## Background
Small workshops and laboratories load fixtures and move small parts by hand at the bench. They need a small six-axis collaborative arm with a two-finger electric gripper that works beside the operator without a fence. It is a middle-priced product, sold at about 200 a year.

## Goals
- Carry 1 kg at the tool face, gripper included.
- Pick from the bench 400 mm from the base axis with the gripper pointing straight down.
- Turn through at least 300° about the base. Each joint reaches at least 150°/s.
- Grip parts up to 50 mm wide and 0.5 kg, and close within 3 s.
- On an emergency stop or a power failure, hold any pose and keep hold of the part.
- Notice contact with a person and stop, to ISO 10218-1.
- Leave no loose leads between base and tool.
- Let a faulty joint be exchanged without cutting or soldering a lead.

## Constraints
- Mass under 7 kg with the gripper, so that one person can move it.
- Foot within 110 mm diameter. The bench plate has eight M4 threads on an 86 mm circle, and two 4 mm pins opposite each other on that circle, each midway between two threads.
- Tool face to ISO 9409-1-31.5-4-M5.
- Supply of 48 V DC, 200 W at most. Power, CAN and the stop line come on one 8 mm lead that lies on the bench. Its moulded plug is 16 mm wide, 8 mm high and 25 mm long.
- Dry indoor use, 10 to 35 °C, one shift a day.
- Choice of processes and suppliers is open.

The designer's answer:

## What the arm has to lift

Picking straight down puts the wrist well above the bench. With the fingers shut, the pad tips lie 229 mm beyond the wrist's bending axis (J5). The shoulder axis (J2) stands at 149 mm, so the wrist works 80 mm above it. Links of 230 and 238 mm then reach √(468² − 80²) = 461 mm.

The worst load is the arm stretched level. I estimate the links with their motors at 1.18, 0.69, 0.82 and 0.53 kg, the gripper with its mounting at 0.31 kg and the part at 0.69 kg. About J2 this gives:

(1.18×0.15 + 0.69×0.28 + 0.82×0.42 + 0.53×0.50 + 0.31×0.59 + 0.69×0.66) × 9.81 = 16 N m

The same sum gives 7.3 N m at the elbow (J3) and 1.8 N m at J5.

## Choosing the layout

| Choice | Taken | Alternative, and why it loses |
|---|---|---|
| Joint sizes | 60 mm for J1 to J3, 50 mm for J4 to J6 | Small at J3: 7.3 N m against 5.4 rated. Large everywhere: 0.5 kg more in bought units alone, far out on the arm |
| Upper arm | One beam beside the base; the elbow brings the forearm back over it | A fork needs a second bearing at each end and blocks the motor's way in |
| Wrist | Last three axes meet in one point | With an offset wrist, most tool rotations also need J1 to J3 to move |
| Electronics | One drive board in each joint | Central drives send about 25 phase and brake conductors through J1, before any encoder |
| Forearm | Two halves | In one piece, J5's leads would be plugged blind at the end of a curved channel |

The price of the side beam is twist. About 3 kg hangs some 117 mm beside it, which makes 3.5 N m, and 5.3 N m when the wrist points the tool sideways, away from the beam.

## Torque at each joint

At 100:1, 180°/s needs 3,000 rpm. There the large motor gives 0.34 N m (107 W) and the small one 0.1 N m (31 W). A strain wave reducer makes this ratio in one stage and leaves its centre free for leads.

| Axis | Needed | Rated / peak | Brake × 100 |
|---|---|---|---|
| J1 | 16 N m to reach full speed in 0.2 s | 22 / 37 | 25 |
| J2 | 16 holding, 32 accelerating | 22 / 37 | 25 |
| J3 | 7.3 | 22 / 37 | 25 |
| J4 | about 2, with J5 bent square | 5.4 / 19 | 12 |
| J5 | 1.8 | 5.4 / 19 | 12 |
| J6 | under 0.5 | 5.4 / 19 | 12 |

The acceleration figures use about 1.0 kg m²: 0.77 for the links and 0.25 for the rotor seen through the gearing.

One crossed roller bearing in each joint takes tilt and thrust. Its clamp ring stays 0.25 mm clear of the housing, so the tie screws always squeeze the bearing, even one 0.12 mm under width.

Eight M2.5 screws on a 36.5 mm circle join the large output to its link. At 37 N m each must hold 37/0.01825/8 = 253 N by friction. That takes 1.7 kN of preload at a coefficient of 0.15, too much for class 8.8, so these screws have to be class 12.9, which the parts list doesn't name yet. Under a 4.5 mm head over a 2.7 mm hole that presses with 1,700/10.2 = 167 N/mm², about the yield strength of cast A356-T6, so hardened 6 mm washers must be added.

## Leads through turning joints

Three leads run from board to board: two of 1.4 mm for power and one of 1.8 mm for CAN and stop. In each joint they pass a fixed-length steel tube that turns with the output, with 0.5 mm of air between it and the motor shaft. Its wall is 0.8 mm: with 1 mm, the bores of J4 to J6 would be 8 mm, too small for a power plug that may measure 8.2 mm across the corners. Under the set screw's flat 0.6 mm is left, so that screw is tightened only lightly. A guide on the board rounds their way in, and a screwed lid clamps them. The tube's rear end carries the output encoder's magnet ring.

The stop line alone feeds the brake coils and enables the bridges, so a stop doesn't depend on firmware.

## A gripper that keeps its hold

Two parallelogram fingers keep the pads parallel over a 58 mm opening. One nut on an M4 lead screw drives both cranks. The thread's lead angle is 3.6°, below its friction angle of about 6.6° (greased, coefficient 0.1), so the grip stays without power.

At the weakest point of the stroke, 120 N on the nut gives 22 N at each pad without losses. I count on 16 N. With a friction coefficient of 0.5, two pads hold 16 N, against 4.9 N for a 0.5 kg part. The nut travels 13.5 mm at 5.4 mm/s.

## Making 200 a year

| Pieces | Material | Process |
|---|---|---|
| Shoulder, upper arm, elbow, forearm halves, wrist | A356 | Sand cast, machined, painted |
| Base, tool adapter | 6061-T6 | Turned, milled, painted |
| Covers, guides, clips, clamps | PA12 | Powder printed |
| Bearing housings, output flanges | 7075-T6 | Turned, drilled |
| Clamp rings, motor housings, rear caps, tool flange | 6061-T6 | Turned, drilled |
| Motor shafts, ring nuts, lead screw, pivot screws | 42CrMo4 | Turned |
| Wire tubes; guide lids | Stainless 304 | Turned; laser cut |
| Base plate | Galvanised steel | Laser cut |
| Gripper frame, bracket, links, fingers | 6061-T6 | Milled |
| Cranks; drive nut | 7075-T6; brass | Milled |
| Pads | NBR | Cut from sheet |
| Boards | FR4 | Routed, soldered |

Milled from solid, the bends would lose most of the block as chips, and this volume doesn't repay die-casting or injection tools. Sand casting asks for walls mostly 3 to 4 mm thick, 2 mm fillets round the floors of the bends and the forearm, and machined seats at every joint. Each bend has a cover on its outside, which opens a straight way along both axes: one for the next motor, one for the screwdriver.

Reducers, motors, brakes, bearings, magnet rings, seals, connectors and the gripper's gear motor are bought. Several joint units need rims, hubs or holes made to order.

## Building it up, and getting back in

Each joint is built and run in on the bench. J1 goes into the base from below. After that, each link is screwed on from inside, its joint slides in from behind, and eight screws from the front hold it. The plugs pass the tubes one after the other. J5 is plugged and its leads clipped in the open front half of the forearm before the halves close on two dowels. Wrist, tool flange, gripper and covers follow.

For service, the leads are unplugged first and the next link is unscrewed (for J4 and J5 the forearm is opened too); then the eight front screws free the joint. With its board off and the tube's set screw slack, tube and magnet ring draw out backward, and brake and motor follow without breaking a bond.

## Check against the brief

| Target | Verdict |
|---|---|
| 1 kg at the tool face | Met for torque: J2 holds 16 of 22 N m; heating in a long hold to be tested. The strength of the castings, above all the twisted beam, and the bearings' tilt load have still to be worked out |
| 400 mm, pointing down | Met: 461 mm |
| 300° about the base | Met: 350° |
| 150°/s | Partly met: 180°/s with nobody in reach, but not by all joints at full load together. Near people, at 0.25 m/s, 150°/s is left only to a joint with the tool within 0.25/2.62 = 0.095 m of its axis; with the tool 400 mm out, J1 turns at 0.25/0.4 = 0.63 rad/s, or 36°/s. The buyer must be asked whether that is enough |
| 50 mm, 0.5 kg, 3 s | Opening 58 mm and time 2.5 s met; grip force to be tested |
| Hold after a stop | Met by calculation: 25 against 16 N m at J2; the lead screw locks itself. The stopping distance is to be tested: at (25 − 16)/1.0 = 9 rad/s² a stretched arm coming down at full speed runs on by π²/18 = 0.55 rad, or 0.36 m at the part, and farther by what it falls while the brakes close. So a monitored limit in the controller keeps the tool at 0.25 m/s, and slower if the contact and stopping tests ask it. From that speed alone the arm runs on by (0.25/0.66)²/18 = 0.008 rad, or 5 mm, but the fall adds more: at 16/1.0 = 16 rad/s², and with brakes that take 30 ms, say, it moves 0.019 rad and reaches 0.38 + 0.48 = 0.86 rad/s before they hold. That makes 0.019 + 0.86²/18 = 0.06 rad, or 40 mm. The limit lifts only while a scanner at the bench finds nobody in reach, as the arm itself can't tell; that scanner isn't in the model yet |
| Contact stop, ISO 10218-1 | To be tested. The 2011 edition also asks performance level d in category 3 of the safety functions; one stop relay doesn't give that, so a second channel is needed |
| No loose leads | Met; the gripper's short lead lies in the adapter's slot |
| Joint exchange | Met: plugs throughout, and J6's leads stay with the tool flange. The power plugs pass the 8.4 mm bores of J4 to J6, as even plug and header together measure 8 × 2 mm, or √(8² + 2²) = 8.2 mm across the corners |
| Under 7 kg | Met: I aimed at 5 kg, and the links add up to 5.6 kg |
| Foot, bench, plug | Met: foot 96 of 110 mm; eight 4.5 mm holes, a pin hole and a slot on the 86 mm circle; the plug lies inside the foot, and its lead leaves by a notch 16.5 mm wide and 14 mm high |
| ISO tool face | Partly met: bolt circle, recess and pin hole fit, and the flange is 40 mm across, as in the standard. The recess is 6.2 mm deep, as much as the socket with its plug is high; at 4.2 mm they would stand 2 mm out, and any other tool would have to be open there. Now a flat tool needs only a way out for its lead, if it has one. But the socket fills the recess up to 7.9 mm from its axis, so a tool with a boss for the recess goes on only if that boss is a ring, at least 16 mm wide inside. The gripper's adapter is held by three side screws, where the holes in the flange leave room for them. Whether the buyer's other tools can live with this is an open question |
| 10 to 35 °C, one shift a day | To be tested |
| 200 W | Not shown yet, though the controller sets a limit: the supply's fuse passes 6.3 A, or 302 W, and the motors' ratings add up to 414 W. Drives, gripper and boards therefore share 200/48 − 0.55 = 3.6 A, as the stop line takes 0.55 A. Together that is 4.15 × 48 = 199 W, which leaves no room for error in the reckoned current; that error has to be found and taken off the drives' share |
| Middle price | Not costed; castings and bought units must be priced before release |

Weak spots that stay open:
- The arm's joints have no hard stops. Software limits the twist of the leads, and keeps forearm, wrist and gripper 100 mm off the shoulder and the base, the room that ISO 13854 gives a hand. It keeps the same room between the upper arm and the forearm's far end, wrist and gripper. This costs range: with the upper arm upright and the forearm's neck turned toward the shoulder, J3 stops near 115° instead of 150°. The leads' life at 175° of twist is to be tested.
- Contact is sensed from motor current and two encoders per joint, which is less direct than a torque sensor.
- The CAN suppressors take static and surges, but not a lasting short to 48 V, so suppressors and transceivers that stand it have to be chosen.
- The forearm's M3 holes leave little metal under their points, so a low casting skin there has to be caught at inspection.

## Slow beside its neighbour

Three limits are set in the controller and have no shape in the model below: 0.25 m/s near people, 100 mm of room for a hand, and 3.6 A. The contact and stopping tests, the scanner, the second stop channel and the strength of the castings still hold up release, because people could be hurt.

design.py (build123d, millimetres) builds the pieces and their assembly, and ends with product, the parts list, where each made piece names the folder of its shop programs. Its other words: bodies: what moves as one, the first standing still; joins: how the copies of a body hold; joints: a tree, each at 0 in the pose drawn; stops: copies that meet at the end of a range; loops: pins that close a linkage; couples: gears, screws, belts and cables; cables: drawn only; order: each copy with the way it comes from, and how far; show: about six seconds of the product at work; stands: false if it is held, hung or bolted down; mounted: what a wall, door or bench holds; yearly: how many are made in a year; spec: the ratings, loads, sizes and flows of such a product; drives: what moves each axis; tools: tool points with their payload. Part 1 of 4:

FILE: design.py
"""Six-axis collaborative bench arm, 1 kg payload, with a two-finger linkage gripper."""

import functools
import math
from collections import defaultdict
from dataclasses import dataclass

from build123d import *


# ---------------------------------------------------------------- skeleton
J1_SEAM, J2_HEIGHT = 97, 149  # above the bench
J2_SEAM, J3_SEAM = 97, 57  # sideways from the base axis
UPPER_ARM, FOREARM = 230, 238  # J2 to J3, J3 to J5
J4_SEAM, J5_SEAM, J6_SEAM = 95, 35, 70  # from J3, from the forearm's axis, from J5
POSE = (0, 15.7, 113.1, 10.3, -3, -5)  # J1 to J6, from the upright zero
RANGE = (175, 120, 150, 175, 120, 175)  # each way from that zero
SEAM = 0.5  # gap between two links
TICK_W, TICK_L, TICK_DEEP = 1, 3, 0.4  # zero marks at the seams

# ---------------------------------------------------------------- fits and threads
BEARING_FIT, BEARING_BOND, PRESS, SLIP, BOND = 0.01, 0.02, 0.02, 0.03, 0.04  # on the diameter
GEAR_FIT = 0.015  # play of the pilots that centre a reducer, and of the wire tube
LEAD_IN = 0.3
PITCH = {1.6: 0.35, 2: 0.4, 2.5: 0.45, 3: 0.5, 4: 0.7, 5: 0.8}
CORE = {1.6: 1.25, 2: 1.6, 2.5: 2.05, 3: 2.5, 4: 3.3, 5: 4.2}
CLEAR = {1.6: 1.8, 2: 2.2, 2.5: 2.7, 3: 3.2, 4: 4.5}
CAP_HEAD = {1.6: (3, 1.5), 2: (3.8, 1.5), 2.5: (4.5, 2), 3: (5.5, 2.5)}  # diameter, key
DRILL_POINT = 140
FINE, FINE_RELIEF = 0.5, (1, 0.7)  # pitch of the screwed rings; width of its relief, and depth on the diameter

# ---------------------------------------------------------------- joint modules
# z = 0 is the mounting face, the output looks to +z. Both sizes share these:
RATIO, BUS_VOLTS = 100, 48
OUTPUT_FACE = 5.5
LIP = 1  # before a motor bearing
CLAMP_GAP = 0.25  # the clamp ring stays clear of the housing, so the tie screws (1 N m; small, 0.55) squeeze a bearing of any width from 0 to 0.12 under
CLAMP_NOTCHES, CLAMP_NOTCH = 4, (3, 1)  # for the socket that tightens the inner clamp, a ring nut: width, depth
FLOAT = 0.15  # behind the rear motor bearing, which slides in its cap
CUP_BOSS, SPLINE_T = 1.5, 3  # the thickness of the flexspline's boss, and of the circular spline's rim
PILOT, GLAND, CORD = 2, 0.8, 1  # the length of each pilot in the stack, O-ring room, O-ring cord
BALL_W, BULKHEAD, FLAT = 4, 1.5, 0.45
SEAL_WALL, SEAL_W, TUBE_GAP = 2, 3, 0.5  # only this lip seal bridges the gap between motor shaft and wire tube
TUBE_WALL = 0.8  # the small module's tube lets a power plug pass that is 8.2 across the corners
TUBE_SCREW, TUBE_SCREW_Z, TUBE_FLAT = (2.5, 5), 2, (2.5, 0.2)  # a set screw in the output flange holds that tube by a flat: width, depth
MOUNT_SCREW, MOUNT_COUNT, MOUNT_DEPTH = 2.5, 8, 4.3
DOWEL, DOWEL_L, DOWEL_HOLE = 2.5, 6, 4.3  # it stands out less than any pilot beside it
CUP_SCREW, CUP_SCREW_L, CUP_DEPTH = 3, 8, 7.2
CUP_PIN, CUP_PIN_DEPTH = (2.5, 8), 5.5  # slotted spring pins, here and in the stack: they carry torque without play and give where holes are off, so that the pilots alone centre
TUBE_STOP, TIE_COUNT, PIN_BEYOND = 4, 4, 1.5  # the stack pins reach so far into loose holes in the motor housing
BRAKE_DISC, BRAKE_EAR, BRAKE_GAP, BRAKE_LEAD = 28, (4.6, 1.5), 0.2, 2.6  # the brake sits on three ears (width, thickness), clear of the cap's floor; its lead, from its back
HUB_THREAD, HUB_L, HUB_WALL, HUB_HOLES = 2.2, 4.3, 0.8, (2, 24)  # the motor's encoder ring is screwed on the shaft, by two holes in its web: diameter, distance
SIDE_FLAT = (24, 16)  # on the small module, for the wall behind a barrel screw: from the axis, and its length on the motor housing
# Output: an absolute nonius ring of 32 pole pairs, whose field dies out within 2 mm. Motor: a ring with the rotor's poles, behind a steel shield.
OUTPUT_RING, OUTPUT_RING_T, OUTPUT_GAP, OUTPUT_TRACK = 29.5, 1.3, 1.4, 11.25  # outside, thickness, from the board, the radius between its two tracks
MOTOR_RING, MOTOR_WEB, MOTOR_GAP, ENCODER_ROOM = (30.6, 31.6, 36), 0.7, 2, 4.4  # shield, inside and outside of the magnet; the steel behind it; from the board; from brake to board

# ---------------------------------------------------------------- drive board and leads, as seen from behind a module
BOARD_D, BOARD_HOLE, BOARD_T, BOARD_PCD, BOARD_SCREWS = 48, 12, 1.6, 43, (-22.5, 120, 240)  # it fits one way only
STANDOFF, STANDOFF_DEPTH = (4, 8, 3), 4.8  # across flats, length, stud; the board touches no other metal
POWER_D, SIGNAL_D, PHASE_D, BRAKE_LEAD_D = 1.4, 1.8, 1.2, 1  # AWG 20; three of AWG 28; AWG 22; two of AWG 30
POWER_SOCKET, MOTOR_SOCKET, POLE_PITCH = (8, 7.6, 2), (12, 7.6, 2), 2  # across, deep, high
SIGNAL_SOCKET, BRAKE_SOCKET = (5.4, 4.5, 1.6), (4.2, 4.5, 1.6)
POWER_R, POWER_OUT_ANGLE, SIGNAL_OUT_ANGLE, SIGNAL_LANE = 14.3, -45, 225, 2.5  # where the bus leads cross the guide
POWER_IN, SIGNAL_IN, SIGNAL_OUT = (POWER_R, 0, 180), (12.2, 8.8, -90), (-16, -6.9, 0)  # a socket's mouth, and the way it looks
MOTOR_PLUG, BRAKE_PLUG = (POLE_PITCH / 2, 17.6, 90), (-19.5, 7.6, 180)
MOTOR_NOTCH, BRAKE_NOTCH, MOTOR_RISE, BRAKE_RISE = 7, 3.4, 21.6, (-22.7, BRAKE_PLUG[1])  # their widths, and where the leads come up through them
GUIDE_BORE, GUIDE_D, GUIDE_H, GUIDE_PEG, GUIDE_PLAY = 9, 14.6, 2.2, (1.2, 7.7), 0.2  # its grooves are so much wider than the leads
GUIDE_CROWN, GUIDE_SEAT, GUIDE_BOSS = 2.6, 3.1, (3.6, 5.9)  # the top of every lead in it, and of the two bosses (diameter, from the axis) that its lid is screwed to
GUIDE_LID, GUIDE_PAD, GUIDE_SCREW = (16, 0.8), 1, (1.7, 3.5, 1.35)  # the lid (length, thickness) presses the leads 0.5 into a rubber pad; the screws' diameter, length and pilot


@dataclass(frozen=True)
class Module:
    od: int
    pcd: float  # mounting threads, tie screws and stack pins
    flange: float
    flange_pcd: float
    race: tuple  # crossed roller bearing: bore, outside, width
    lip: float  # before it
    clamp: float  # thickness of the ring nut on its inner ring
    size: int  # of the strain wave set
    pitch_d: float
    cup: float  # length of the flexspline
    teeth_w: float
    boss: tuple  # flexspline: bore, bolt circle, outside
    cup_screws: int  # a pin stands after every second one
    o_ring: int
    tube: int  # outside
    ball: tuple  # motor bearings: number, bore, outside
    stator: tuple  # bore, outside, length
    rotor: tuple
    overhang: float  # of the windings
    slots: int
    poles: int
    brake: tuple  # outside, length
    tie: tuple  # screw, length
    pin: tuple  # the two that carry the circular spline's torque: diameter, length
    torque: tuple  # rated, peak: the motor's, times the ratio, at 54 to 65 % efficiency
    motor: str
    holding: float  # of the brake, N m
    grams: tuple  # crossed roller bearing, strain wave set, stator, rotor, brake

    body_d = property(lambda m: m.od - 0.6)
    race_d = property(lambda m: (m.race[0] + m.race[1]) / 2)
    boss_d = property(lambda m: m.ball[2] + 3)
    tail_d = property(lambda m: m.ball[1] - 0.2)
    hub_thread = property(lambda m: m.ball[1] - 1)
    race_back = property(lambda m: -m.lip - m.race[2])
    ring_front = property(lambda m: m.race_back - PILOT)
    housing_back = property(lambda m: m.ring_front + CLAMP_GAP)
    cup_top = property(lambda m: m.race_back - m.clamp)
    cup_end = property(lambda m: m.cup_top - m.cup)
    spline_back = property(lambda m: m.cup_end + PILOT)
    spline_front = property(lambda m: m.spline_back + SPLINE_T)
    pin_front = property(lambda m: m.spline_back - PIN_BEYOND + m.pin[1])
    shaft_front = property(lambda m: m.cup_end + m.teeth_w - SEAL_W / 2)
    gland_d = property(lambda m: m.o_ring + 2 * CORD + 0.2)
    bulkhead = property(lambda m: m.cup_end - GLAND)
    ball_front = property(lambda m: m.bulkhead - LIP)
    stack_front = property(lambda m: m.bulkhead - BULKHEAD - 1 - m.overhang)
    stack_back = property(lambda m: m.stack_front - m.stator[2])
    winding_end = property(lambda m: m.stack_back - m.overhang)
    ball_rear = property(lambda m: m.stack_back - 0.7 - BALL_W)
    cap_face = property(lambda m: m.winding_end - 0.6)
    cap_seat = property(lambda m: m.cap_face - PILOT)
    brake_back = property(lambda m: m.cap_seat - m.brake[1])
    shaft_end = property(lambda m: m.brake_back - 0.4)
    board_seat = property(lambda m: m.brake_back - ENCODER_ROOM)
    cap_back = property(lambda m: m.board_seat + STANDOFF[1])
    ring_face = property(lambda m: m.board_seat + OUTPUT_GAP)


LARGE = Module(od=60, pcd=54, flange=42, flange_pcd=36.5, race=(30, 46, 8), lip=1.5, clamp=3.5, size=17, pitch_d=43.2, cup=18, teeth_w=6, boss=(14, 20, 27.2), cup_screws=8,
               o_ring=46, tube=12, ball=(6703, 17, 23), stator=(34, 48, 11), rotor=(20, 33.2), overhang=4, slots=18, poles=20, brake=(38, 9), tie=(3, 55), pin=(3, 24),
               torque=(22, 37), motor="48 x 11, bore 20, 0.34 N m at 2.8 A, 0.6 N m at 5 A, 48 V 107 W", holding=0.25, grams=(48, 120, 104, 46, 56))
SMALL = Module(od=50, pcd=45, flange=36, flange_pcd=31, race=(30, 41, 5), lip=1, clamp=2, size=14, pitch_d=35.6, cup=11, teeth_w=4.5, boss=(12, 17, 23), cup_screws=6,
               o_ring=38, tube=10, ball=(6702, 15, 21), stator=(25.5, 40, 8), rotor=(17, 24.7), overhang=3.6, slots=12, poles=14, brake=(36, 7.5), tie=(2.5, 40), pin=(2.5, 16),
               torque=(5.4, 19), motor="40 x 8, bore 17, 0.1 N m at 0.9 A, 0.3 N m at 2.7 A, 48 V 31 W", holding=0.12, grams=(20, 64, 58, 16, 42))
MODULES = (LARGE, LARGE, LARGE, SMALL, SMALL, SMALL)

# ---------------------------------------------------------------- where a link meets a module
LINK_LIP, SEAT_L = 2.5, 8  # the lip that a module is screwed to, and its H7 seat
SEAT_LEAD_IN, SEAT_RELIEF = 0.9, 0.3  # behind a short seat; on the diameter of a long bore
DOWEL_PLAY, DOWEL_SLOT = 0.05, (0.6, 2.2)  # a dowel only clocks: its slot is so much longer toward the axis, and so deep
MOUNT_FACE = SEAM / 2 + LINK_LIP  # behind the seam
SPIGOT = OUTPUT_FACE - MOUNT_FACE  # the output face, beyond the seam
PLATE_TOP = SPIGOT + 4.5  # under the heads of the output screws
FLOOR = PLATE_TOP + 1.6  # cast floor round that spot face
CAST_FILLET = 2
EDGE_BUSH = (TUBE_WALL, 0.8, 2)  # it lines the leads' hole in that floor: wall, thickness and width of its flange
COUNTERSINK = {2: 4.5, 2.5: 5.6}  # for ISO 10642 heads

# ---------------------------------------------------------------- base
COLUMN_D, COLUMN_BORE = 70, 62
FOOT_D, FOOT_H, CONE_TOP = 96, 23, 35
BOLT_PCD, BOLT_COUNT, BOLT_RECESS, BOLT_SEAT = 86, 8, 7.5, 20  # for M4
NOTCH_W, NOTCH_H, NOTCH_R, NOTCH_FLARE = 16.5, 14, 6.5, 2.5
FOOT_BORE, FOOT_RECESS, FOOT_RECESS_H = 66, 78, 3
FOOT_PIN, FOOT_PIN_DEPTH, FOOT_SLOT = 4, 6, 5.5  # an H7 hole and a slot on the bolt circle, for two pins in the bench
BASE_PLATE_T, BASE_PLATE_PCD = 1, 72
SUPPLY_PLUG, SUPPLY_NOSE, SUPPLY_LEAD = (16, 25, 8), 5.5, 8  # the supply's moulded XT30 (2+4) plug lies inside the foot (wide, long, high), and only its lead passes the notch
SUPPLY_SOCKET, SOCKET_Y, SOCKET_Z = (14, 12, 6), 3.5, FOOT_RECESS_H + SUPPLY_LEAD / 2  # its socket hangs under the inlet board: size, mouth, axis
GRIP, GRIP_Y, GRIP_SCREWS, GRIP_SQUEEZE = (21, 7, 10.5), -25.5, 7.6, 1  # the clamp on that lead stands close behind the plug, and so locks it in
INLET_BOARD, INLET_POSTS, INLET_POST = (45, 4, 22), (19.3, 13), 7  # width, from y, to y; x and y of its standoffs, and their length
SOCKET_LEGS, SOCKET_LEG = ((4.8, 17.5), (-0.2, 17.5)), 1.8  # the holes for the supply socket's power legs
INLET_POWER, INLET_SIGNAL = (11.2, 5, -90), (-11.2, 5, -90)  # a socket's mouth, and the way it looks


# ---------------------------------------------------------------- shoulder, elbow and wrist
@dataclass(frozen=True)
class Bend:
    """A tube bent through a right angle. Its axes cross at the origin; it comes from the joint below (-z) and holds the next module along +x."""
    inlet: float  # to the seam
    outlet: float
    r_in: float
    r_out: float
    corner: float  # where the bend starts on each leg
    swell: float  # of the outer curve
    wall: float
    cover_wall: float
    edge: tuple  # of the cover, from the side: x, z, radius
    screws: tuple  # the legs that the cover is screwed to
    ticks: tuple  # angles round the inlet and round the outlet
    before: Module
    holds: Module


COVER_GAP, COVER_LUG, COVER_SCREW, COVER_HOLE, COVER_DEPTH = 0.4, 3, 1.6, 2, 5.7
GROOVE_D, GROOVE_SLIT, GROOVE_BACK = 3.4, 2.2, 5.1  # a screw's groove, its opening in the skin, and the wall behind it
GROOVE_IN, OUTLET_IN = 3.2, 2.5  # a screw's axis under the skin, and where a module lies behind it: 2.4 and 1.7 of cast wall outside the thread
COVER_BOSS, BOSS_WAY = (6.5, 9), 0.6  # round each thread: diameter, length; they are milled to clear the module by so much on the diameter
SHOULDER = Bend(J2_HEIGHT - J1_SEAM, J2_SEAM, COLUMN_D / 2, COLUMN_D / 2, 39, 1.5, 4, 2, ((4, -37, 3), (4, -2.5, 12), (48, -2.5, 13)), ("inlet", "outlet"), ((90, 270), (90, 270)), LARGE, LARGE)
ELBOW = Bend(J3_SEAM, J4_SEAM, 32.5, 30, 39, 2, 4, 2, ((9, -41.5, 10), (9, -2.5, 14), (47.5, -2.5, 10)), ("inlet", "outlet"), ((0, 180), (0, 180)), LARGE, SMALL)
WRIST = Bend(J5_SEAM, J6_SEAM, 28.5, 28, 32, 3, 3, 1.6, ((-12, -25.5, 15), (32.5, -5, 10)), ("inlet",), ((0, 90, 270), (90, 180, 270)), SMALL, SMALL)

# ---------------------------------------------------------------- upper arm, x along J2
BEAM_IN, BEAM_SIDE, BEAM_OUT = 108.5, 120, 125  # crown, where the straight side begins, the lid's seat
LID_OUT, LID_EDGE, LID_WALL = 138, 8, 2
ARM_TICKS = (90, 270)
BEAM_WALL = 4
RIB_T, RIB_TOP, RIB_NODES = 4, 124, (20, 82, 143, 203)  # a zigzag from wall to wall braces the open beam against twist
LID_SCREWS = (-3, 50, 174)  # up the beam
LID_TOP_SCREWS, LID_PCD, LID_FOOT, LID_DEPTH = (0, 102, -102), 55.6, 4.2, 3.8  # angles round J3, whose rear cap has their threads, as the beam's wall is thin there
ELBOW_WEB = (100, 15, 2.2)  # the crown swells into the elbow's boss: from this height, by so much, along a curve of this power
SHOULDER_WEB = (22, 7, 17)  # and into the shoulder's: at this height, by so much, over this length
SHOULDER_BLEND, ELBOW_BLEND, BLEND_SINK = 5, 9, 0.15  # the legs of the fillets at those bosses, whose edges end so far under the skin

# ---------------------------------------------------------------- forearm, z along J4, y along J5
ROOT_R, BARREL_R, BARREL_TOP, BARREL_EDGE = ELBOW.r_out, WRIST.r_in, 97.5, 4
NECK_WALL, BARREL_WALL, NECK_EDGE = 3.4, 2.5, 4
CHANNEL_W, CHEEK_FROM, CHEEK_TO = 12, 21, 211  # the back half is solid beside the lead's channel, from this y up to this z
ROOT_TICKS, BARREL_TICKS = (90, 270), (0, 90, 270)
SCOOP_DRAFT, CROWN_DRAFT = 1.5, 2.5  # each way from the parting
NECK = (  # z, half width, top, width and height of its rounded corner
    (J4_SEAM + SEAM / 2, 30, 30, 29.9, 29.8), (108, 29.8, 41, 25, 30), (124, 29.3, 58, 21, 25), (142, 28, 75, 18, 17),
    (163, 26, 86, 15, 11), (185, 24.5, 92.5, 12, 9), (208, 24.5, 96, 10, 8), (232, 26.5, 96.8, 10, 8.5))
SCOOP = ((-40, 125.5, 0), (35.5, 125.5, 45), (77, 170.5, 70), (77, 216, 20), (59.5, 238, 0))  # the front face: y, z, radius
SPLIT = ((-40, 113, 0), (35, 113, 40), (84.5, 165, 95), (84.5, 222, 25), (57, 275, 0))  # between the two halves
ROOT_GAP = (0.25, 128.5, 3)  # below the tail screws the halves stand apart, so that they bear only on what one cut makes: gap; z and radius of its end
NECK_SCREW, NECK_RECESS = 2, 4.4
NECK_SCREWS, NECK_BOSS, NECK_DEPTH = ((19, 87, 186), (19.5, 88, 216)), 7.5, 8.5  # x, y and z of the heads; from there to the threads' ends
NECK_PIN, NECK_PINS, PIN_FIT = (3, 8), (19.5, 209.5), 0.02  # two dowels locate the halves and take the shear between them: diameter and length; x and z; play
TAIL_SCREWS, TAIL_SEAT, TAIL_DEPTH, TAIL_BOSS, TAIL_RECESS = (13, 133), 3.5, 5.3, 9, 6  # two M3 square to the split close the beam near its root: x and z
BARREL_SCREWS, BARREL_PCD = ((0, 67.5, 10), (85, 83.5, 12), (-85, 83.5, 12)), 53.6  # angle, y of the head, length
BARREL_RECESS, BARREL_SLOT, BARREL_ROOM = 3.2, 3, 49.7  # round their heads, its opening in the skin, and the back half's bore
BARREL_LAND, LAND_FROM = 24.3, 82.3  # a land in that bore leaves 0.9 behind each recess: from the axis; the two side ones begin at this y, behind the module's cap
LID_ROOM = (19, 1.2)  # in its floor, over the lid of J5's lead guide: diameter, depth
LEAD_RAMP = (11, 3, 30)  # from that floor to the channel, so that the leads pass 3.5 clear over the board's rim: width, corner radius, degrees
CLIP_Z, CLIP_BOSS, CLIP_SUNK, CLIP_DEPTH = (140, 199), (11, 7), 0.5, 4.2  # two clips hold the leads in the front half before it is closed: where; their bosses; under the split; their threads
CLIP, CLIP_SCREW, CLIP_LANE, CLIP_GROOVE = (10, 5, 3.8), -2.7, 2.2, (3.1, 2.5)  # a clip's size; x of its screw and of its groove, which is 0.5 lower than the leads
BARREL_RUN_OUT = 0.7  # of the barrel screws' threads
BARREL_SPOT = (1.8, 0.6)  # those threads start on spot faces, as the split slants there: diameter, depth at the axis

# ---------------------------------------------------------------- tool flange and adapter, z along J6
TOOL_D, TOOL_FACE, TOOL_SEAT = 40, 80.25, 75.25
TOOL_PCD, TOOL_RECESS, TOOL_DOWEL, TOOL_DEPTH = 31.5, 20, 5, 6.2  # bolt circle, recess and pin hole of ISO 9409-1-31.5-4-M5
TOOL_PIN_L, TOOL_PIN_HOLE = 8, 2.7  # the adapter's pin for that hole
TOOL_BOARD, TOOL_BOARD_T, TOOL_KEY, TOOL_BOARD_PLAY = 22, 1.2, 2.8, 0.2  # the board that is that recess's floor, and the nose that clocks it
TOOL_SOCKET, TOOL_SOCKET_Y, TOOL_LEAD_D = (8, 4.5, 6.2), 4.5, 3  # the socket on it, with its plug, and the gripper's jacketed lead
TOOL_PADS, POTTING = ((1.05, -1.7), 0.3), (6, 7.6, 8)  # where J6's power leads and signals end on it, and the sleeve in which they are potted: bore, outside, length
COLLAR_D, COLLAR_END, COLLAR_SCREWS, COLLAR_ANGLES = 2 * WRIST.r_out, 82.4, 77.5, (-90, 0, 90)  # the side screws stand where the flange has no other holes
COLLAR_RELIEF = (50, 75)  # the collar is hollow behind its seat on the flange: diameter, up to this z
LUG_HALF, LUG_END, LEAD_SLOT, LEAD_SLOT_TOP = 9.7, 94, 9, 15
TANG_END, TANG_SCREWS, TANG_SEAT, TANG_DEPTH = 83, (13, 88.5), -5.5, 5.4
SIDE_WINDOW, SIDE_WINDOW_R = (23, 4.5, 89), 1.1  # from x, up to y, to z

# ---------------------------------------------------------------- gripper: x across, y along J6, z through the covers
FRAME_Z = (-1.5, 2)
BODY = ((29.5, 96, 5), (29.5, 128, 3), (15, 154, 2))  # half of the plan: x, y, radius
CRANK_PIVOT, LINK_PIVOT, CRANK = (18.8, 120.3), (9.8, 148.2), 41
OPEN_ANGLE, OPENING = 70, 58  # of the cranks from the tool axis; between the pads
MID_Z, CRANK_T, TONGUE_T, FORK_GAP = 7, 7.8, 4.2, 4.6
CRANK_W, CRANK_HUB, CRANK_EYE, CRANK_THICK = 5.2, 8, 6.6, 32
CRANK_WINDOWS, CRANK_WINDOW_W = ((14, 19), (24, 28)), 3
PIN_ARM, ARM_W = 12.5, 5.5  # from a crank's pivot to the track of the nut's pin
OVERTRAVEL, SQUEEZE = 0.8, 0.4  # the nut's room beyond where the pads touch, and what play and rubber take of it
PIVOT, PIVOT_HEAD, PIVOT_THREAD, PIVOT_RELIEF, PIVOT_LENGTHS, PIVOT_SLOT = 3.5, (7.5, 1.2), (2.5, 3.5), 1, (9, 11, 12.5), (1, 0.6)
PIVOT_PLAY, PAD_TOE = 0.04, 0.5  # the pads toe in by the degrees that this play lets a finger splay
LINK_W, LINK_FOOT, LINK_WINDOW, LINK_HEEL, LINK_SLOT = 6, -5.2, (4.5, 15), (19, 23), (29, 36, 2.3)
FINGER_T, FINGER_W, FINGER_EDGE, FORK_END = 15, 10.4, 0.5, 5
FINGER_SLOT, BLADE_SLOT, SLOT_W, KNEE = (7, 22), (21, 36), 3.4, (5.5, 10.5)
BLADE_X, BLADE_W, BLADE_T, BLADE_ROOT, BLADE_TIP = -11.8, 9, 10, 11, 39  # from the finger's front pivot
BLADE_WINDOW = (23, 33, 3.4)  # across the blade, behind the pad: from y, to y, high
PAD_T, PAD_ROOT, PAD_TIP, PAD_OUT, PAD_HOLLOW = 8, 18, 41.3, -5.3, 1.1
SHELL = 1.6
TOP_REAR, TOP_FRONT, TOP_HALF, TOP_EDGE, SKIRT_END = 21, 17.8, 20.3, 11.5, 112
BOTTOM_REAR, BOTTOM_FRONT, BOTTOM_HALF, BOTTOM_EDGE, BOTTOM_GAP = -14.6, -13.4, 23, -9, -5.6
CROWN_EDGE, NOSE_RIB = 2, 3
COVER_SCREWS, NOSE_SCREW, LAMP = (25.5, 103), 151.1, 137.8

# ---------------------------------------------------------------- the gripper's drive and board
LEAD_SCREW, SCREW_Z, SCREW_TAIL, SCREW_COLLAR, SCREW_RELIEF = 4, 2.2, 108.5, (6, 1), 1.2  # it lies close under the cranks, so that it hardly tips the nut
JOURNAL, WHEEL_SEAT, GEAR_FLAT = 3, 2.5, 0.4
GEAR_MODULE, PINION_TEETH, WHEEL_TEETH, GEAR_W, BACKLASH = 0.4, 20, 26, 3, 0.06
GEAR_MOTOR, MOTOR_FACE, MOTOR_SCREWS, MOTOR_BOSS, MOTOR_SHAFT, MOTOR_ENCODER = (12, 10, 34), 134, 9, 4, 9, 31  # an N30; its encoder's board lies so far behind its face
THRUST, THRUST_SEAT, HAND_BUSH = (3, 8, 3.5), 0.6, (4.5, 5, 7.5, 0.75)  # an F3-8M and its recess; the bush's outside, length, flange and flange thickness
BRACKET, BRACKET_Z, BRACKET_BOSS, BRACKET_SCREWS, MOTOR_SINK = (36, 5), (-11.8, 7.2), 12, 31, 2.7
NUT_W, NUT_BEHIND, NUT_AHEAD, NUT_PINS = 16.6, 4.8, 2.7, (8, 0.8)  # along y from its pins; their length, and the z of their feet
CROSSHEAD, PRONGS = (2.05, 4.85), (6.3, 9.7, 14)  # its prongs slide on the frame beside the bracket: from x, to x, ahead of the pins
LEAD_NOTCH, TAIL_SLOT, BRACKET_WINDOW = 94, (5.6, 98.8), (132.2, 146.8)  # in the frame: to y; width, from y; from y, to y
HAND_BOARD, HAND_BOARD_Z, HAND_POSTS = (29, 100, 146), 12, ((12, 103.5), (12, 138.5))  # width, from y, to y
HAND_INLET, HAND_INLET_SIZE = (0, 113.5, -90), (7, 5.4, 3.2)  # the mouth of the lead's socket, and the way it looks; across, deep, high
HAND_MOTOR, HAND_SOCKET, HAND_LEAD_D = 102.7, (9.3, 3.7, 5.7), 0.9  # the motor's socket under the board, its size, and the thickness of its flat lead
CLAMP_W, CLAMP_EAR, CLAMP_H, CLAMP_GROOVE = 4.6, 1.5, 4.3, (3.3, 2.4)  # the bridge that squeezes that lead by 0.6; its groove's width and height

LOW = (Align.CENTER, Align.CENTER, Align.MIN)
HIGH = (Align.CENTER, Align.CENTER, Align.MAX)


# ================================================================ shapes that recur
def sin(degrees):
    return math.sin(math.radians(degrees))


def cos(degrees):
    return math.cos(math.radians(degrees))


def circle_of(diameter, count, start=0.0):
    """Points on a bolt circle."""
    return [(diameter / 2 * cos(start + 360 * k / count), diameter / 2 * sin(start + 360 * k / count)) for k in range(count)]


def mount_circle(diameter):
    return circle_of(diameter, MOUNT_COUNT, 180 / MOUNT_COUNT)


def tie_circle(m):
    return circle_of(m.pcd, TIE_COUNT, 45)


def chamfered(profile):
    """A turned profile of (diameter, z) or (diameter, z, chamfer) as points (radius, z)."""
    points, out = [Vector(p[0] / 2, p[1]) for p in profile], []
    for k, (p, given) in enumerate(zip(points, profile)):
        beside = (points[k - 1], points[(k + 1) % len(points)])
        out += [p + (q - p).normalized() * given[2] for q in beside] if len(given) > 2 else [p]
    return [(p.X, p.Y) for p in out]


def turned(profile):
    """The profile revolved about z."""
    with BuildPart() as part:
        with BuildSketch(Plane.XZ):
            with BuildLine():
                Polyline(*chamfered(profile), close=True)
            make_face()
        revolve(axis=Axis.Z)
    return part.part


def ring(bore, outside, top, bottom, edge=LEAD_IN):
    """The profile of a plain ring with broken edges."""
    return [(bore, top, edge), (outside, top, edge), (outside, bottom, edge), (bore, bottom, edge)]


def outline(corners):
    """A face in XY from corners (x, y, radius)."""
    with BuildSketch() as sketch:
        with BuildLine():
            Polyline(*[c[:2] for c in corners], close=True)
        make_face()
        for x, y, radius in corners:
            if radius:
                fillet(sketch.vertices().sort_by_distance((x, y, 0))[0], radius)
    face = sketch.face()
    return face if face.normal_at().Z > 0 else -face


def both_sides(half):
    """Corners that are symmetric about x = 0, from those on the right."""
    return [*half, *[(-x, y, r) for x, y, r in reversed(half)]]


def pair(x, y):
    return [(x, y), (-x, y)]


def drilled(d, depth):
    """The depth of a blind tapped hole's core, which lets the tap run out."""
    return depth + 1.5 * PITCH[d] + 0.1


def point_of(d):
    return d / 2 / math.tan(math.radians(DRILL_POINT / 2))


@functools.cache
def tapped(d, depth, above=0.0):
    """A blind tapped hole, from z = 0 down."""
    end = -drilled(d, depth)
    return turned([(0, above), (d, above), (d, -depth), (CORE[d], -depth), (CORE[d], end), (0, end - point_of(CORE[d]))])


def blind(d, depth):
    """A drilled hole, from z = 0 down."""
    return turned([(0, 0), (d, 0), (d, -depth), (0, -depth - point_of(d))])


def reamed(d, depth):
    """A blind reamed hole, from z = 0 down, with the drill's run-out under it."""
    return turned([(0, 0), (d, 0), (d, -depth), (d - 0.2, -depth), (d - 0.2, -depth - 0.6), (0, -depth - 0.6 - point_of(d - 0.2))])


@functools.cache
def countersunk(d, depth, sunk=0.0):
    """A clearance hole for an ISO 10642 head that lies sunk under z = 0."""
    mouth = COUNTERSINK[d] + 2 * sunk
    return turned([(0, 0.2), (mouth + 0.4, 0.2), (CLEAR[d], (CLEAR[d] - mouth) / 2), (CLEAR[d], -depth), (0, -depth)])


@functools.cache
def grooved(hole, groove, lug, length=45):
    """A cover screw's way: its groove down to the head's seat at z = lug, then the hole through the lug."""
    return turned([(0, length), (groove, length), (groove, lug), (hole, lug), (hole, -1), (0, -1)])


@functools.cache
def cover_groove(length=45):
    """That way in a cover, with its slit in the skin toward +x."""
    with BuildPart() as groove:
        add(grooved(COVER_HOLE, GROOVE_D, COVER_LUG, length))
        with Locations((0, 0, COVER_LUG)):
            Box(2 * GROOVE_IN, GROOVE_SLIT, length - COVER_LUG, align=(Align.MIN, Align.CENTER, Align.MIN))
    return groove.part


def ticks(radius, angles, side):
    """Zero marks round a seam at z = 0, on the link that lies toward side."""
    with BuildPart() as marks:
        with BuildSketch():
            for angle in angles:
                with Locations(Rot(0, 0, angle) * Pos(radius - TICK_DEEP + TICK_W, 0)):
                    SlotOverall(2 * TICK_W, TICK_W)
        extrude(amount=side * (TICK_L + SEAM / 2))
    return marks.solids()


def spot_face(m):
    return m.flange_pcd + 7


def dowel_slot(circle):
    """On that bolt circle, toward +x."""
    with BuildSketch() as slot:
        with Locations((circle / 2, 0)):
            SlotCenterToCenter(DOWEL_SLOT[0], DOWEL + DOWEL_PLAY)
    return slot.face()


@functools.cache
def dowel_pocket(circle):
    """That slot from z = 0 up, with a lead-in."""
    with BuildPart() as pocket:
        extrude(dowel_slot(circle), DOWEL_SLOT[1])
        with BuildSketch():
            with Locations((circle / 2, 0)):
                SlotCenterToCenter(DOWEL_SLOT[0], DOWEL + DOWEL_PLAY + 2 * LEAD_IN)
        extrude(amount=LEAD_IN, taper=45)
    return pocket.part


@functools.cache
def output_seat(m):
    """What is cut in a link that sits on a module's output. z = 0 is the seam, the link lies toward +z."""
    face, way = SEAM / 2, m.tube
    with BuildPart() as cut:
        add(turned([(0, face), (m.flange + 2 * LEAD_IN, face), (m.flange, face + LEAD_IN), (m.flange, SPIGOT), (way, SPIGOT), (way, PLATE_TOP - 1), (way + 2, PLATE_TOP),
                    (spot_face(m), PLATE_TOP), (spot_face(m), FLOOR + 0.01), (0, FLOOR + 0.01)]))
        with Locations((0, 0, SPIGOT)):
            with Locations(*mount_circle(m.flange_pcd)):
                Cylinder(CLEAR[MOUNT_SCREW] / 2, PLATE_TOP - SPIGOT, align=LOW)
            add(dowel_pocket(m.flange_pcd))
    return cut.part


@functools.cache
def module_seat(m, length=SEAT_L):
    """What is cut in a link that holds a module. z = 0 is the seam, the link lies toward -z."""
    face, back, relief = -SEAM / 2, -MOUNT_FACE - length, -MOUNT_FACE - SEAT_L
    behind = [(m.od, relief), (m.od + SEAT_RELIEF, relief), (m.od + SEAT_RELIEF, back)] if length > SEAT_L else [(m.od, back + SEAT_LEAD_IN), (m.od + 2 * SEAT_LEAD_IN, back)]
    with BuildPart() as cut:
        add(turned([(0, face), (m.flange + 1.6, face), (m.flange + 1, face - LEAD_IN), (m.flange + 1, -MOUNT_FACE), (m.od, -MOUNT_FACE), *behind, (0, back)]))
        with Locations(*[(x, y, face) for x, y in mount_circle(m.pcd)]):
            add(countersunk(MOUNT_SCREW, LINK_LIP))
        extrude(Pos(0, 0, face) * dowel_slot(m.pcd), -LINK_LIP)  # the module's dowel lets it in one way only
    return cut.part


# ================================================================ base
BASE_OUTLET = Plane((0, 0, J1_SEAM), x_dir=(0, -1, 0), z_dir=(0, 0, 1))


def base_profile():
    top, seat, m = J1_SEAM - SEAM / 2, J1_SEAM - MOUNT_FACE, LARGE
    return [(m.flange + 1, top, LEAD_IN), (COLUMN_D, top, LEAD_IN), (COLUMN_D, CONE_TOP, 1.5), (FOOT_D, FOOT_H, 0.8), (FOOT_D, 0, 0.5), (FOOT_RECESS, 0, LEAD_IN), (FOOT_RECESS, FOOT_RECESS_H),
            (FOOT_BORE, FOOT_RECESS_H, LEAD_IN), (FOOT_BORE, FOOT_H), (COLUMN_BORE, FOOT_H + 4), (COLUMN_BORE, seat - SEAT_L - 2), (m.od, seat - SEAT_L), (m.od, seat), (m.flange + 1, seat)]


def base_bolts():
    return circle_of(BOLT_PCD, BOLT_COUNT, 180 / BOLT_COUNT)


def base_plate_screws():
    return circle_of(BASE_PLATE_PCD, 3, 90)


def notch():
    mouth = NOTCH_W / 2 + NOTCH_FLARE + 1
    return outline(both_sides([(mouth, -8, 0), (mouth, 0, 0), (NOTCH_W / 2, 0, NOTCH_FLARE), (NOTCH_W / 2, NOTCH_H, NOTCH_R)]))


def foot_slot():
    with BuildSketch() as slot:
        with Locations((-BOLT_PCD / 2, 0)):
            SlotOverall(FOOT_SLOT, FOOT_PIN)
    return slot.face()


def make_base():
    with BuildPart() as base:
        add(turned(base_profile()))
        with Locations(*[(x, y, CONE_TOP) for x, y in base_bolts()]):
            CounterBoreHole(CLEAR[4] / 2, BOLT_RECESS / 2, CONE_TOP - BOLT_SEAT, CONE_TOP)
        extrude(Plane.XZ * notch(), FOOT_D, mode=Mode.SUBTRACT)
        with Locations(*[(x, y, J1_SEAM - SEAM / 2) for x, y in mount_circle(LARGE.pcd)]):
            add(countersunk(MOUNT_SCREW, LINK_LIP), mode=Mode.SUBTRACT)
        with Locations(*[Location((x, y, FOOT_RECESS_H), (180, 0, 0)) for x, y in base_plate_screws()]):
            add(tapped(3, 6), mode=Mode.SUBTRACT)
        with Locations(Location((BOLT_PCD / 2, 0, 0), (180, 0, 0))):
            add(reamed(FOOT_PIN, FOOT_PIN_DEPTH), mode=Mode.SUBTRACT)
        extrude(foot_slot(), FOOT_PIN_DEPTH, mode=Mode.SUBTRACT)
        with Locations(BASE_OUTLET):
            add(ticks(COLUMN_D / 2, (0,), -1), mode=Mode.SUBTRACT)
        extrude(BASE_OUTLET.offset(-SEAM / 2) * dowel_slot(LARGE.pcd), -LINK_LIP, mode=Mode.SUBTRACT)
    return base.part


def base_plate_plan():
    with BuildSketch() as plan:
        Circle((FOOT_RECESS - 0.6) / 2)
        for points, d in ((base_plate_screws(), 3.4), (pair(*INLET_POSTS) + pair(GRIP_SCREWS, GRIP_Y), 2.4)):
            with Locations(*points):
                Circle(d / 2, mode=Mode.SUBTRACT)
    return plan.face()


def make_base_plate():  # closes the foot, and carries the inlet board and the supply lead's clamp
    with BuildPart() as plate:
        extrude(Pos(0, 0, FOOT_RECESS_H) * base_plate_plan(), -BASE_PLATE_T)
    return plate.part


def inlet_board_plan():
    wide, start, end = INLET_BOARD
    with BuildSketch() as plan:
        with Locations((0, (start + end) / 2)):
            RectangleRounded(wide, end - start, 3)
        for points, d in ((pair(*INLET_POSTS), CLEAR[2]), (SOCKET_LEGS, SOCKET_LEG)):
            with Locations(*points):
                Circle(d / 2, mode=Mode.SUBTRACT)
    return plan.face()


def make_inlet_board():  # carries the supply socket and the stop line's fuse
    with BuildPart() as board:
        extrude(inlet_board_plan(), BOARD_T)
    return board.part


def arch(wide, high, x=0.0):
    """The groove of a clamp that stands on z = 0, with the lead along y."""
    return Plane.XZ * Pos(x, 0) * outline(both_sides([(wide / 2, 0, 0), (wide / 2, high, wide / 2 - 0.1)]))


def make_supply_clamp():  # it stands on z = 0
    wide, long, high = GRIP
    with BuildPart() as clamp:
        with BuildSketch():
            RectangleRounded(wide, long, 2)
        extrude(amount=high)
        extrude(arch(SUPPLY_LEAD + 0.4, SUPPLY_LEAD - GRIP_SQUEEZE), long, both=True, mode=Mode.SUBTRACT)
        with Locations(*pair(GRIP_SCREWS, 0)):
            Hole(PILOT_HOLE / 2)
    return clamp.part


# ================================================================ shoulder, elbow, wrist and their covers
def inlet_of(b):
    return Plane((0, 0, -b.inlet), x_dir=(1, 0, 0), z_dir=(0, 0, 1))


def outlet_of(b):
    return Plane((b.outlet, 0, 0), x_dir=(0, 0, 1), z_dir=(1, 0, 0))


@functools.cache
def bend_loft(b, wall):
    """The bend between the two legs, or the room inside that wall."""
    with BuildPart() as bend:
        for k in range(9):
            angle, share = 90 * k / 8, (1 - cos(180 * k / 8)) / 2
            radius, swell = b.r_in + (b.r_out - b.r_in) * share - wall, b.swell * sin(2 * angle) ** 2 / 2
            out = Vector(-cos(angle), 0, sin(angle))
            with BuildSketch(Plane(Vector(b.corner, 0, -b.corner) + out * (b.corner + swell), x_dir=-out, z_dir=(sin(angle), 0, cos(angle)))):
                Ellipse(radius + swell, radius) if 0 < k < 8 else Circle(radius)
        loft()
    return bend.part


@functools.cache
def bend_body(b, wall=0.0, inlet=None, outlet=None):
    """The bend with its legs, out to the two seams or to the lengths given."""
    with BuildPart() as body:
        add(bend_loft(b, wall))
        with BuildSketch(Plane.XY.offset(-b.corner)):
            Circle(b.r_in - wall)
        extrude(amount=b.corner - (inlet or b.inlet - SEAM / 2))
        with BuildSketch(Plane((b.corner, 0, 0), x_dir=(0, 0, -1), z_dir=(1, 0, 0))):
            Circle(b.r_out - wall)
        extrude(amount=(outlet or b.outlet - SEAM / 2) - b.corner)
    return body.part


def seat_length(b):
    """The wrist's thin leg is bored all along; the others have a short seat."""
    return SEAT_L if b.r_out - b.wall > b.holds.od / 2 else b.outlet - MOUNT_FACE - b.corner - 1


@functools.cache
def bend_room(b):
    """The cored room of a housing, from its floor to the module's seat."""
    with BuildPart() as room:
        add(bend_body(b, b.wall, b.inlet, b.outlet - MOUNT_FACE - seat_length(b)))
        split(bisect_by=Plane.XY.offset(FLOOR - b.inlet))
        fillet(room.faces().sort_by(Axis.Z)[0].edges(), CAST_FILLET)
    return room.part


def way_in(b, play=1.0):
    """The module's way from the cover's opening to its seat."""
    return outlet_of(b) * Pos(0, 0, -MOUNT_FACE - seat_length(b)) * Cylinder((b.holds.od + play) / 2, b.outlet + b.r_in, align=HIGH, mode=Mode.PRIVATE)


def cover_side(b, gap=0.0, reach=45):
    """What a cover takes of the bend, seen from the side. Its screwed ends seat; the rest has the gap."""
    seats = lambda x, z: (x - gap * (x != b.edge[-1][0] or "outlet" not in b.screws), z + gap * (z != b.edge[0][1]))
    corners = [(*seats(x, z), r) for x, z, r in b.edge]
    return outline([(-reach, corners[0][1], 0), *corners, (corners[-1][0], reach, 0), (-reach, reach, 0)])


def cover_screws(b):
    """Where a cover's screws enter the housing; z looks back along each screw, and x outward."""
    low, far, places = (b.r_in - GROOVE_IN) * sin(45), (b.r_out - OUTLET_IN) * sin(45), []
    for side in (1, -1):
        if "inlet" in b.screws:
            places.append(Plane((-low, side * low, b.edge[0][1]), (-1, side, 0), (0, 0, 1)).location)
        if "outlet" in b.screws:
            places.append(Plane((b.edge[-1][0], side * far, far), (0, side, 1), (-1, 0, 0)).location)
    return places


def cover_bosses(b, stock=0.0):
    """They stand in from the wall round those threads."""
    (wide, long), bosses = COVER_BOSS, []
    for place in cover_screws(b):
        with BuildPart() as boss:
            with BuildSketch(Plane(place).offset(stock)):
                Circle(wide / 2)
                Rectangle(wide, wide, align=(Align.MIN, Align.CENTER), mode=Mode.SUBTRACT)
                Rectangle(0.6, wide, align=(Align.MIN, Align.CENTER))
            extrude(amount=-long - stock)
        bosses.append(boss.part)
    return bosses


def make_housing(b):
    bosses = cover_bosses(b)
    with BuildPart() as housing:
        add(bend_body(b))
        add(bend_room(b), mode=Mode.SUBTRACT)
        extrude(Plane.XZ * cover_side(b), COLUMN_D, both=True, mode=Mode.SUBTRACT)
        add(way_in(b), mode=Mode.SUBTRACT)
        add(bosses)
        add(way_in(b, BOSS_WAY), mode=Mode.SUBTRACT)
        with Locations(inlet_of(b)):
            add(output_seat(b.before), mode=Mode.SUBTRACT)
            add(ticks(b.r_in, b.ticks[0], 1), mode=Mode.SUBTRACT)
        with Locations(outlet_of(b)):
            add(module_seat(b.holds, seat_length(b)), mode=Mode.SUBTRACT)
            add(ticks(b.r_out, b.ticks[1], -1), mode=Mode.SUBTRACT)
        with Locations(*cover_screws(b)):
            add(tapped(COVER_SCREW, COVER_DEPTH), mode=Mode.SUBTRACT)
    return housing.part


def make_cover(b):
    with BuildPart() as room:
        add(bend_body(b, b.cover_wall))
        with Locations(*cover_screws(b)):
            with Locations((0, 0, -1)):
                Cylinder(GROOVE_BACK / 2, 45, align=LOW, mode=Mode.SUBTRACT)
    with BuildPart() as cover:
        add(bend_body(b))
        extrude(Plane.XZ * cover_side(b, COVER_GAP), COLUMN_D, both=True, mode=Mode.INTERSECT)
        add(room.part, mode=Mode.SUBTRACT)
        with Locations(*cover_screws(b)):
            add(cover_groove(), mode=Mode.SUBTRACT)
    return cover.part


def make_shoulder():
    return make_housing(SHOULDER)


def make_elbow():
    return make_housing(ELBOW)


def make_wrist():
    return make_housing(WRIST)


def make_shoulder_cover():
    return make_cover(SHOULDER)


def make_elbow_cover():
    return make_cover(ELBOW)


def make_wrist_cover():
    return make_cover(WRIST)


# ================================================================ upper arm
ARM_INLET = Plane((J2_SEAM, 0, 0), x_dir=(0, 0, 1), z_dir=(1, 0, 0))
ARM_OUTLET = Plane((J3_SEAM, 0, UPPER_ARM), x_dir=(0, 0, 1), z_dir=(-1, 0, 0))
ARM_TAPER = math.degrees(math.asin((SHOULDER.r_out - ELBOW.r_in) / UPPER_ARM))


def beam_outline(inset=0.0):
    """The beam seen along J2: two rounds and their tangents."""
    low, high = SHOULDER.r_out - inset, ELBOW.r_in - inset
    a, b = (low * cos(ARM_TAPER), low * sin(ARM_TAPER)), (high * cos(ARM_TAPER), UPPER_ARM + high * sin(ARM_TAPER))
    with BuildSketch() as sketch:
        with BuildLine():
            Line(a, b)
            ThreePointArc(b, (0, UPPER_ARM + high), (-b[0], b[1]))
            Line((-b[0], b[1]), (-a[0], a[1]))
            ThreePointArc((-a[0], a[1]), (0, -low), a)
        make_face()
    return sketch.face()


def slab(inset, flat, rounded, edge):
    """The beam's outline from x = flat to x = rounded, where its edge has that radius."""
    with BuildPart() as part:
        extrude(Plane.YZ.offset(flat) * beam_outline(inset), abs(rounded - flat), dir=(rounded - flat, 0, 0))
        fillet(part.faces().sort_by(Axis.X)[0 if rounded < flat else -1].edges(), edge)
    return part.part


def beam_half(z):
    return (SHOULDER.r_out - z * sin(ARM_TAPER)) / cos(ARM_TAPER) if z >= 0 else math.sqrt(SHOULDER.r_out ** 2 - z ** 2)


def crown(wall=0.0):
    """The beam's rounded inner side between the two axes, or the room inside that wall."""
    base, foot = BEAM_SIDE + 0.5, UPPER_ARM - ELBOW.r_in
    with BuildPart() as side:
        for k in range(24):
            z = UPPER_ARM * k / 23
            swell = (max(z - ELBOW_WEB[0], 0) / (foot - ELBOW_WEB[0])) ** ELBOW_WEB[2]
            x = BEAM_IN + 0.9 * wall - ELBOW_WEB[1] * swell - SHOULDER_WEB[1] * math.exp(-((z - SHOULDER_WEB[0]) / SHOULDER_WEB[2]) ** 2)
            half, fullness = beam_half(z) - wall - 0.05, 1.8 - 0.25 * swell
            with BuildSketch(Plane.XY.offset(z)):
                with BuildLine():
                    Bezier((base, half), (x, half), (x, 0), weights=[1, fullness, 1])
                    Bezier((x, 0), (x, -half), (base, -half), weights=[1, fullness, 1])
                    Line((base, -half), (base, half))
                make_face()
        loft()
    return side.part

def boss_blend(side, z, radius, leg):
    """The fillet between that crown and the boss at this height. It runs out toward the beam's edges."""
    with BuildPart() as blend:
        for angle in range(-80, 81, 10):
            out, run, rise = Vector(0, sin(angle), -cos(angle) if z else cos(angle)), leg * cos(angle), leg * cos(angle) ** 2
            corner, tip = [side.find_intersection_points(Axis(Vector(0, 0, z) + out * r, (1, 0, 0)))[0][0].X for r in (radius, radius + rise)]
            with BuildSketch(Plane(Vector(BLEND_SINK, 0, z) + out * (radius - BLEND_SINK), x_dir=(1, 0, 0), z_dir=Vector(1, 0, 0).cross(out))):
                with BuildLine():
                    curve = Bezier((corner - run, 0), (corner, 0), (tip, rise))
                    Polyline(curve @ 1, (tip + 1, rise), (tip + 1, -1), (corner - run, -1), curve @ 0)
                make_face()
        loft()
    return blend.part


@functools.cache
def arm_body():
    side = crown()
    with BuildPart() as body:
        extrude(Plane.YZ.offset(BEAM_SIDE) * beam_outline(), BEAM_OUT - BEAM_SIDE)
        for start, z, radius in ((J2_SEAM, 0, SHOULDER.r_out), (J3_SEAM, UPPER_ARM, ELBOW.r_in)):
            with BuildSketch(Plane((start + SEAM / 2, 0, z), x_dir=(0, 0, -1 if z == 0 else 1), z_dir=(1, 0, 0))):
                Circle(radius)
            extrude(amount=BEAM_SIDE - start - SEAM / 2)
        add(side)
        add(boss_blend(side, 0, SHOULDER.r_out, SHOULDER_BLEND))
        add(boss_blend(side, UPPER_ARM, ELBOW.r_in, ELBOW_BLEND))
    return body.part


def lid_bosses():
    """They stand in from the wall round the lid's threads."""
    wide = COVER_BOSS[0]
    with BuildPart() as bosses:
        with BuildSketch(*[Plane(place) for place in lid_screws()]):
            with Locations((wide / 2, 0)):
                SlotCenterToCenter(wide, wide)
        extrude(amount=BEAM_OUT - J2_SEAM, both=True)
    return bosses.solids()


@functools.cache
def arm_room():
    """The pockets between the ribs, and the room over the shoulder's screws."""
    bosses = lid_bosses()
    with BuildPart() as room:
        extrude(Plane.YZ.offset(BEAM_SIDE) * beam_outline(BEAM_WALL), BEAM_OUT + 1 - BEAM_SIDE)
        add(crown(BEAM_WALL))
        with BuildSketch(Plane.YZ.offset(J3_SEAM)):
            nodes = [((-1) ** k * (beam_half(z) - BEAM_WALL + 1), z) for k, z in enumerate(RIB_NODES)]
            for ends in zip(nodes, nodes[1:]):
                SlotArc(Edge.make_line(*ends), RIB_T)
        extrude(amount=RIB_TOP - J3_SEAM, mode=Mode.SUBTRACT)
        with BuildSketch(Plane.YZ.offset(J2_SEAM)):
            Circle(SHOULDER.r_out)
        extrude(amount=FLOOR, mode=Mode.SUBTRACT)
        with BuildSketch(Plane.YZ.offset(J2_SEAM + FLOOR)):
            Circle(SHOULDER.r_out - BEAM_WALL - 1)
        extrude(amount=BEAM_OUT + 1 - J2_SEAM - FLOOR)
        add(bosses, mode=Mode.SUBTRACT)
    return room.part


def lid_screws():
    return [Plane((BEAM_OUT, side * (beam_half(z) - GROOVE_IN), z), (0, side, 0), (1, 0, 0)).location for z in LID_SCREWS for side in (1, -1)]


def lid_circle():
    return [(LID_PCD / 2 * cos(angle), LID_PCD / 2 * sin(angle)) for angle in LID_TOP_SCREWS]


def lid_top_screws():
    return [Plane((BEAM_OUT, y, UPPER_ARM + z), (0, y, z), (1, 0, 0)).location for z, y in lid_circle()]


def make_upper_arm():
    with BuildPart() as arm:
        add(arm_body())
        add(arm_room(), mode=Mode.SUBTRACT)
        with Locations(ARM_INLET):
            add(output_seat(LARGE), mode=Mode.SUBTRACT)
            add(ticks(SHOULDER.r_out, ARM_TICKS, 1), mode=Mode.SUBTRACT)
        with Locations(ARM_OUTLET):
            add(module_seat(LARGE, BEAM_OUT - J3_SEAM), mode=Mode.SUBTRACT)
            add(ticks(ELBOW.r_in, ARM_TICKS, -1), mode=Mode.SUBTRACT)
        with Locations(*lid_screws()):
            add(tapped(COVER_SCREW, COVER_DEPTH), mode=Mode.SUBTRACT)
    return arm.part


def make_upper_arm_cover():
    screws, foot = lid_screws() + lid_top_screws(), BEAM_OUT - J3_SEAM - MOUNT_FACE + LARGE.cap_back
    with BuildPart() as room:
        add(slab(LID_WALL, BEAM_OUT - 1, LID_OUT - LID_WALL, LID_EDGE - LID_WALL))
        with BuildSketch(*[Plane(place) for place in screws]):
            with Locations((GROOVE_BACK / 2, 0)):
                SlotCenterToCenter(GROOVE_BACK, GROOVE_BACK + 0.6)
        extrude(amount=LID_OUT - BEAM_OUT, both=True, mode=Mode.SUBTRACT)
    with BuildPart() as lid:
        add(slab(0, BEAM_OUT, LID_OUT, LID_EDGE))
        add(room.part, mode=Mode.SUBTRACT)
        with Locations(*lid_top_screws()):
            Cylinder(LID_FOOT / 2, foot, align=HIGH)
            Cylinder(COVER_HOLE / 2, foot, align=HIGH, mode=Mode.SUBTRACT)
        with Locations(*screws):
            add(cover_groove(), mode=Mode.SUBTRACT)
    return lid.part


# ================================================================ forearm, in two halves
FOREARM_INLET = Plane((0, 0, J4_SEAM), x_dir=(0, 1, 0), z_dir=(0, 0, 1))
FOREARM_OUTLET = Plane((0, J5_SEAM, FOREARM), x_dir=(0, 0, 1), z_dir=(0, -1, 0))
ALONG_J5 = Plane((0, 0, FOREARM), x_dir=(0, 0, -1), z_dir=(0, 1, 0))


def neck_loft(wall):
    """The root and the swan neck before the scoop is cut, or the room inside that wall."""
    with BuildPart() as neck:
        for k, (z, half, top, wide, high) in enumerate(NECK):
            before, after = NECK[max(k - 1, 0)], NECK[min(k + 1, len(NECK) - 1)]
            drop = wall * math.hypot(1, (after[2] - before[2]) / (after[0] - before[0]))
            half, top, wide, high, lean = half - wall, top - drop, wide - wall, high - drop, math.tan(math.radians(CROWN_DRAFT)) * (k > 0)
            with BuildLine(mode=Mode.PRIVATE) as side:
                Line((0, top), (half - wide, top - lean * (half - wide)))
                Bezier((half - wide, top - lean * (half - wide)), (half, top - lean * half), (half, top - high), weights=[1, sin(45), 1])
                Line((half, top - high), (half, 0))
                RadiusArc((half, 0), (0, -half), half)
            points = [side.wire() @ (step / 24) for step in range(25)]
            with BuildSketch(Plane.XY.offset(z)):
                with BuildLine():
                    add(Edge.make_spline([*points, *[Vector(-p.X, p.Y) for p in points[-2:0:-1]]], periodic=True, parameters=list(range(49))))
                make_face()
        loft()
    return neck.part


def scoop(wall=0.0):
    """What is taken from the front of the neck to each side of its middle, or that with a wall behind it."""
    face, lean = outline([*SCOOP, (SCOOP[0][0], SCOOP[-1][1], 0)]), math.tan(math.radians(SCOOP_DRAFT))
    face = Plane.YZ * (Face(face.outer_wire().offset_2d(wall, Kind.INTERSECTION)) if wall else face)
    return [Solid.extrude(face, Vector(side, lean, -lean) * (ROOT_R + 5)) for side in (1, -1)]


def back_side():
    """The side of the split on which the forearm's back lies."""
    return Plane.YZ * outline([*SPLIT, (120, SPLIT[-1][1], 0), (120, 80, 0), (SPLIT[0][0], 80, 0)])


@functools.cache
def forearm_body():
    with BuildPart() as barrel:
        with BuildSketch(ALONG_J5.offset(J5_SEAM + SEAM / 2)):
            Circle(BARREL_R)
        extrude(amount=BARREL_TOP - J5_SEAM - SEAM / 2)
        fillet(barrel.faces().sort_by(Axis.Y)[-1].edges(), BARREL_EDGE)
    with BuildPart() as body:
        add(neck_loft(0))
        add(scoop(), mode=Mode.SUBTRACT)
        flank = body.faces().filter_by(GeomType.BSPLINE).sort_by(SortBy.AREA)[-1]
        fillet([e for e in flank.edges() if SCOOP[0][1] - 2 < (e @ 0.5).Z < NECK[-1][0] - 1 and (abs((e @ 0.5).X) > 1 or (e @ 0.5).Y < 0)], NECK_EDGE)
        add(barrel.part)
    return body.part


def neck_screws():
    return [Location((side * x, y, z), (-90, 0, 0)) for x, y, z in NECK_SCREWS for side in (1, -1)]


def neck_pins():
    """On the split, looking into the back half."""
    return [Location((side * NECK_PINS[0], SPLIT[2][0], NECK_PINS[1]), (-90, 0, 0)) for side in (1, -1)]


TAIL_SLOPE = math.degrees(math.atan2(SPLIT[2][0] - SPLIT[1][0], SPLIT[2][1] - SPLIT[1][1]))  # of the split, from J4


def on_slope(x, z):
    """On the split's slope, looking into the back half."""
    return Location((x, SPLIT[1][0] + (z - SPLIT[1][1]) * math.tan(math.radians(TAIL_SLOPE)), z), (-90 - TAIL_SLOPE, 0, 0))


def root_gap():
    """What the front half loses there, seen from the side."""
    gap, z, radius = ROOT_GAP
    end, behind = (on_slope(0, z) * Pos(0, 0, k * radius) for k in (0, 2))
    return Pos(0, gap) * outline([*SPLIT[:2], (end.position.Y, z, radius), (*tuple(behind.position)[1:], 0), (behind.position.Y, J4_SEAM, 0), (SPLIT[0][0], J4_SEAM, 0)])


def tail_screws():
    return [on_slope(x, z) for x, z in pair(*TAIL_SCREWS)]


def neck_clips():
    return [place * Pos(0, 0, -CLIP_SUNK) for place in (on_slope(0, CLIP_Z[0]), Location((0, SPLIT[2][0], CLIP_Z[1]), (-90, 0, 0)))]


def clip_screws():
    return [place * Pos(CLIP_SCREW, 0) for place in neck_clips()]


def barrel_screws():
    return [(Location((BARREL_PCD / 2 * sin(angle), y, FOREARM + BARREL_PCD / 2 * cos(angle)), (-90, 0, 0)), length) for angle, y, length in BARREL_SCREWS]
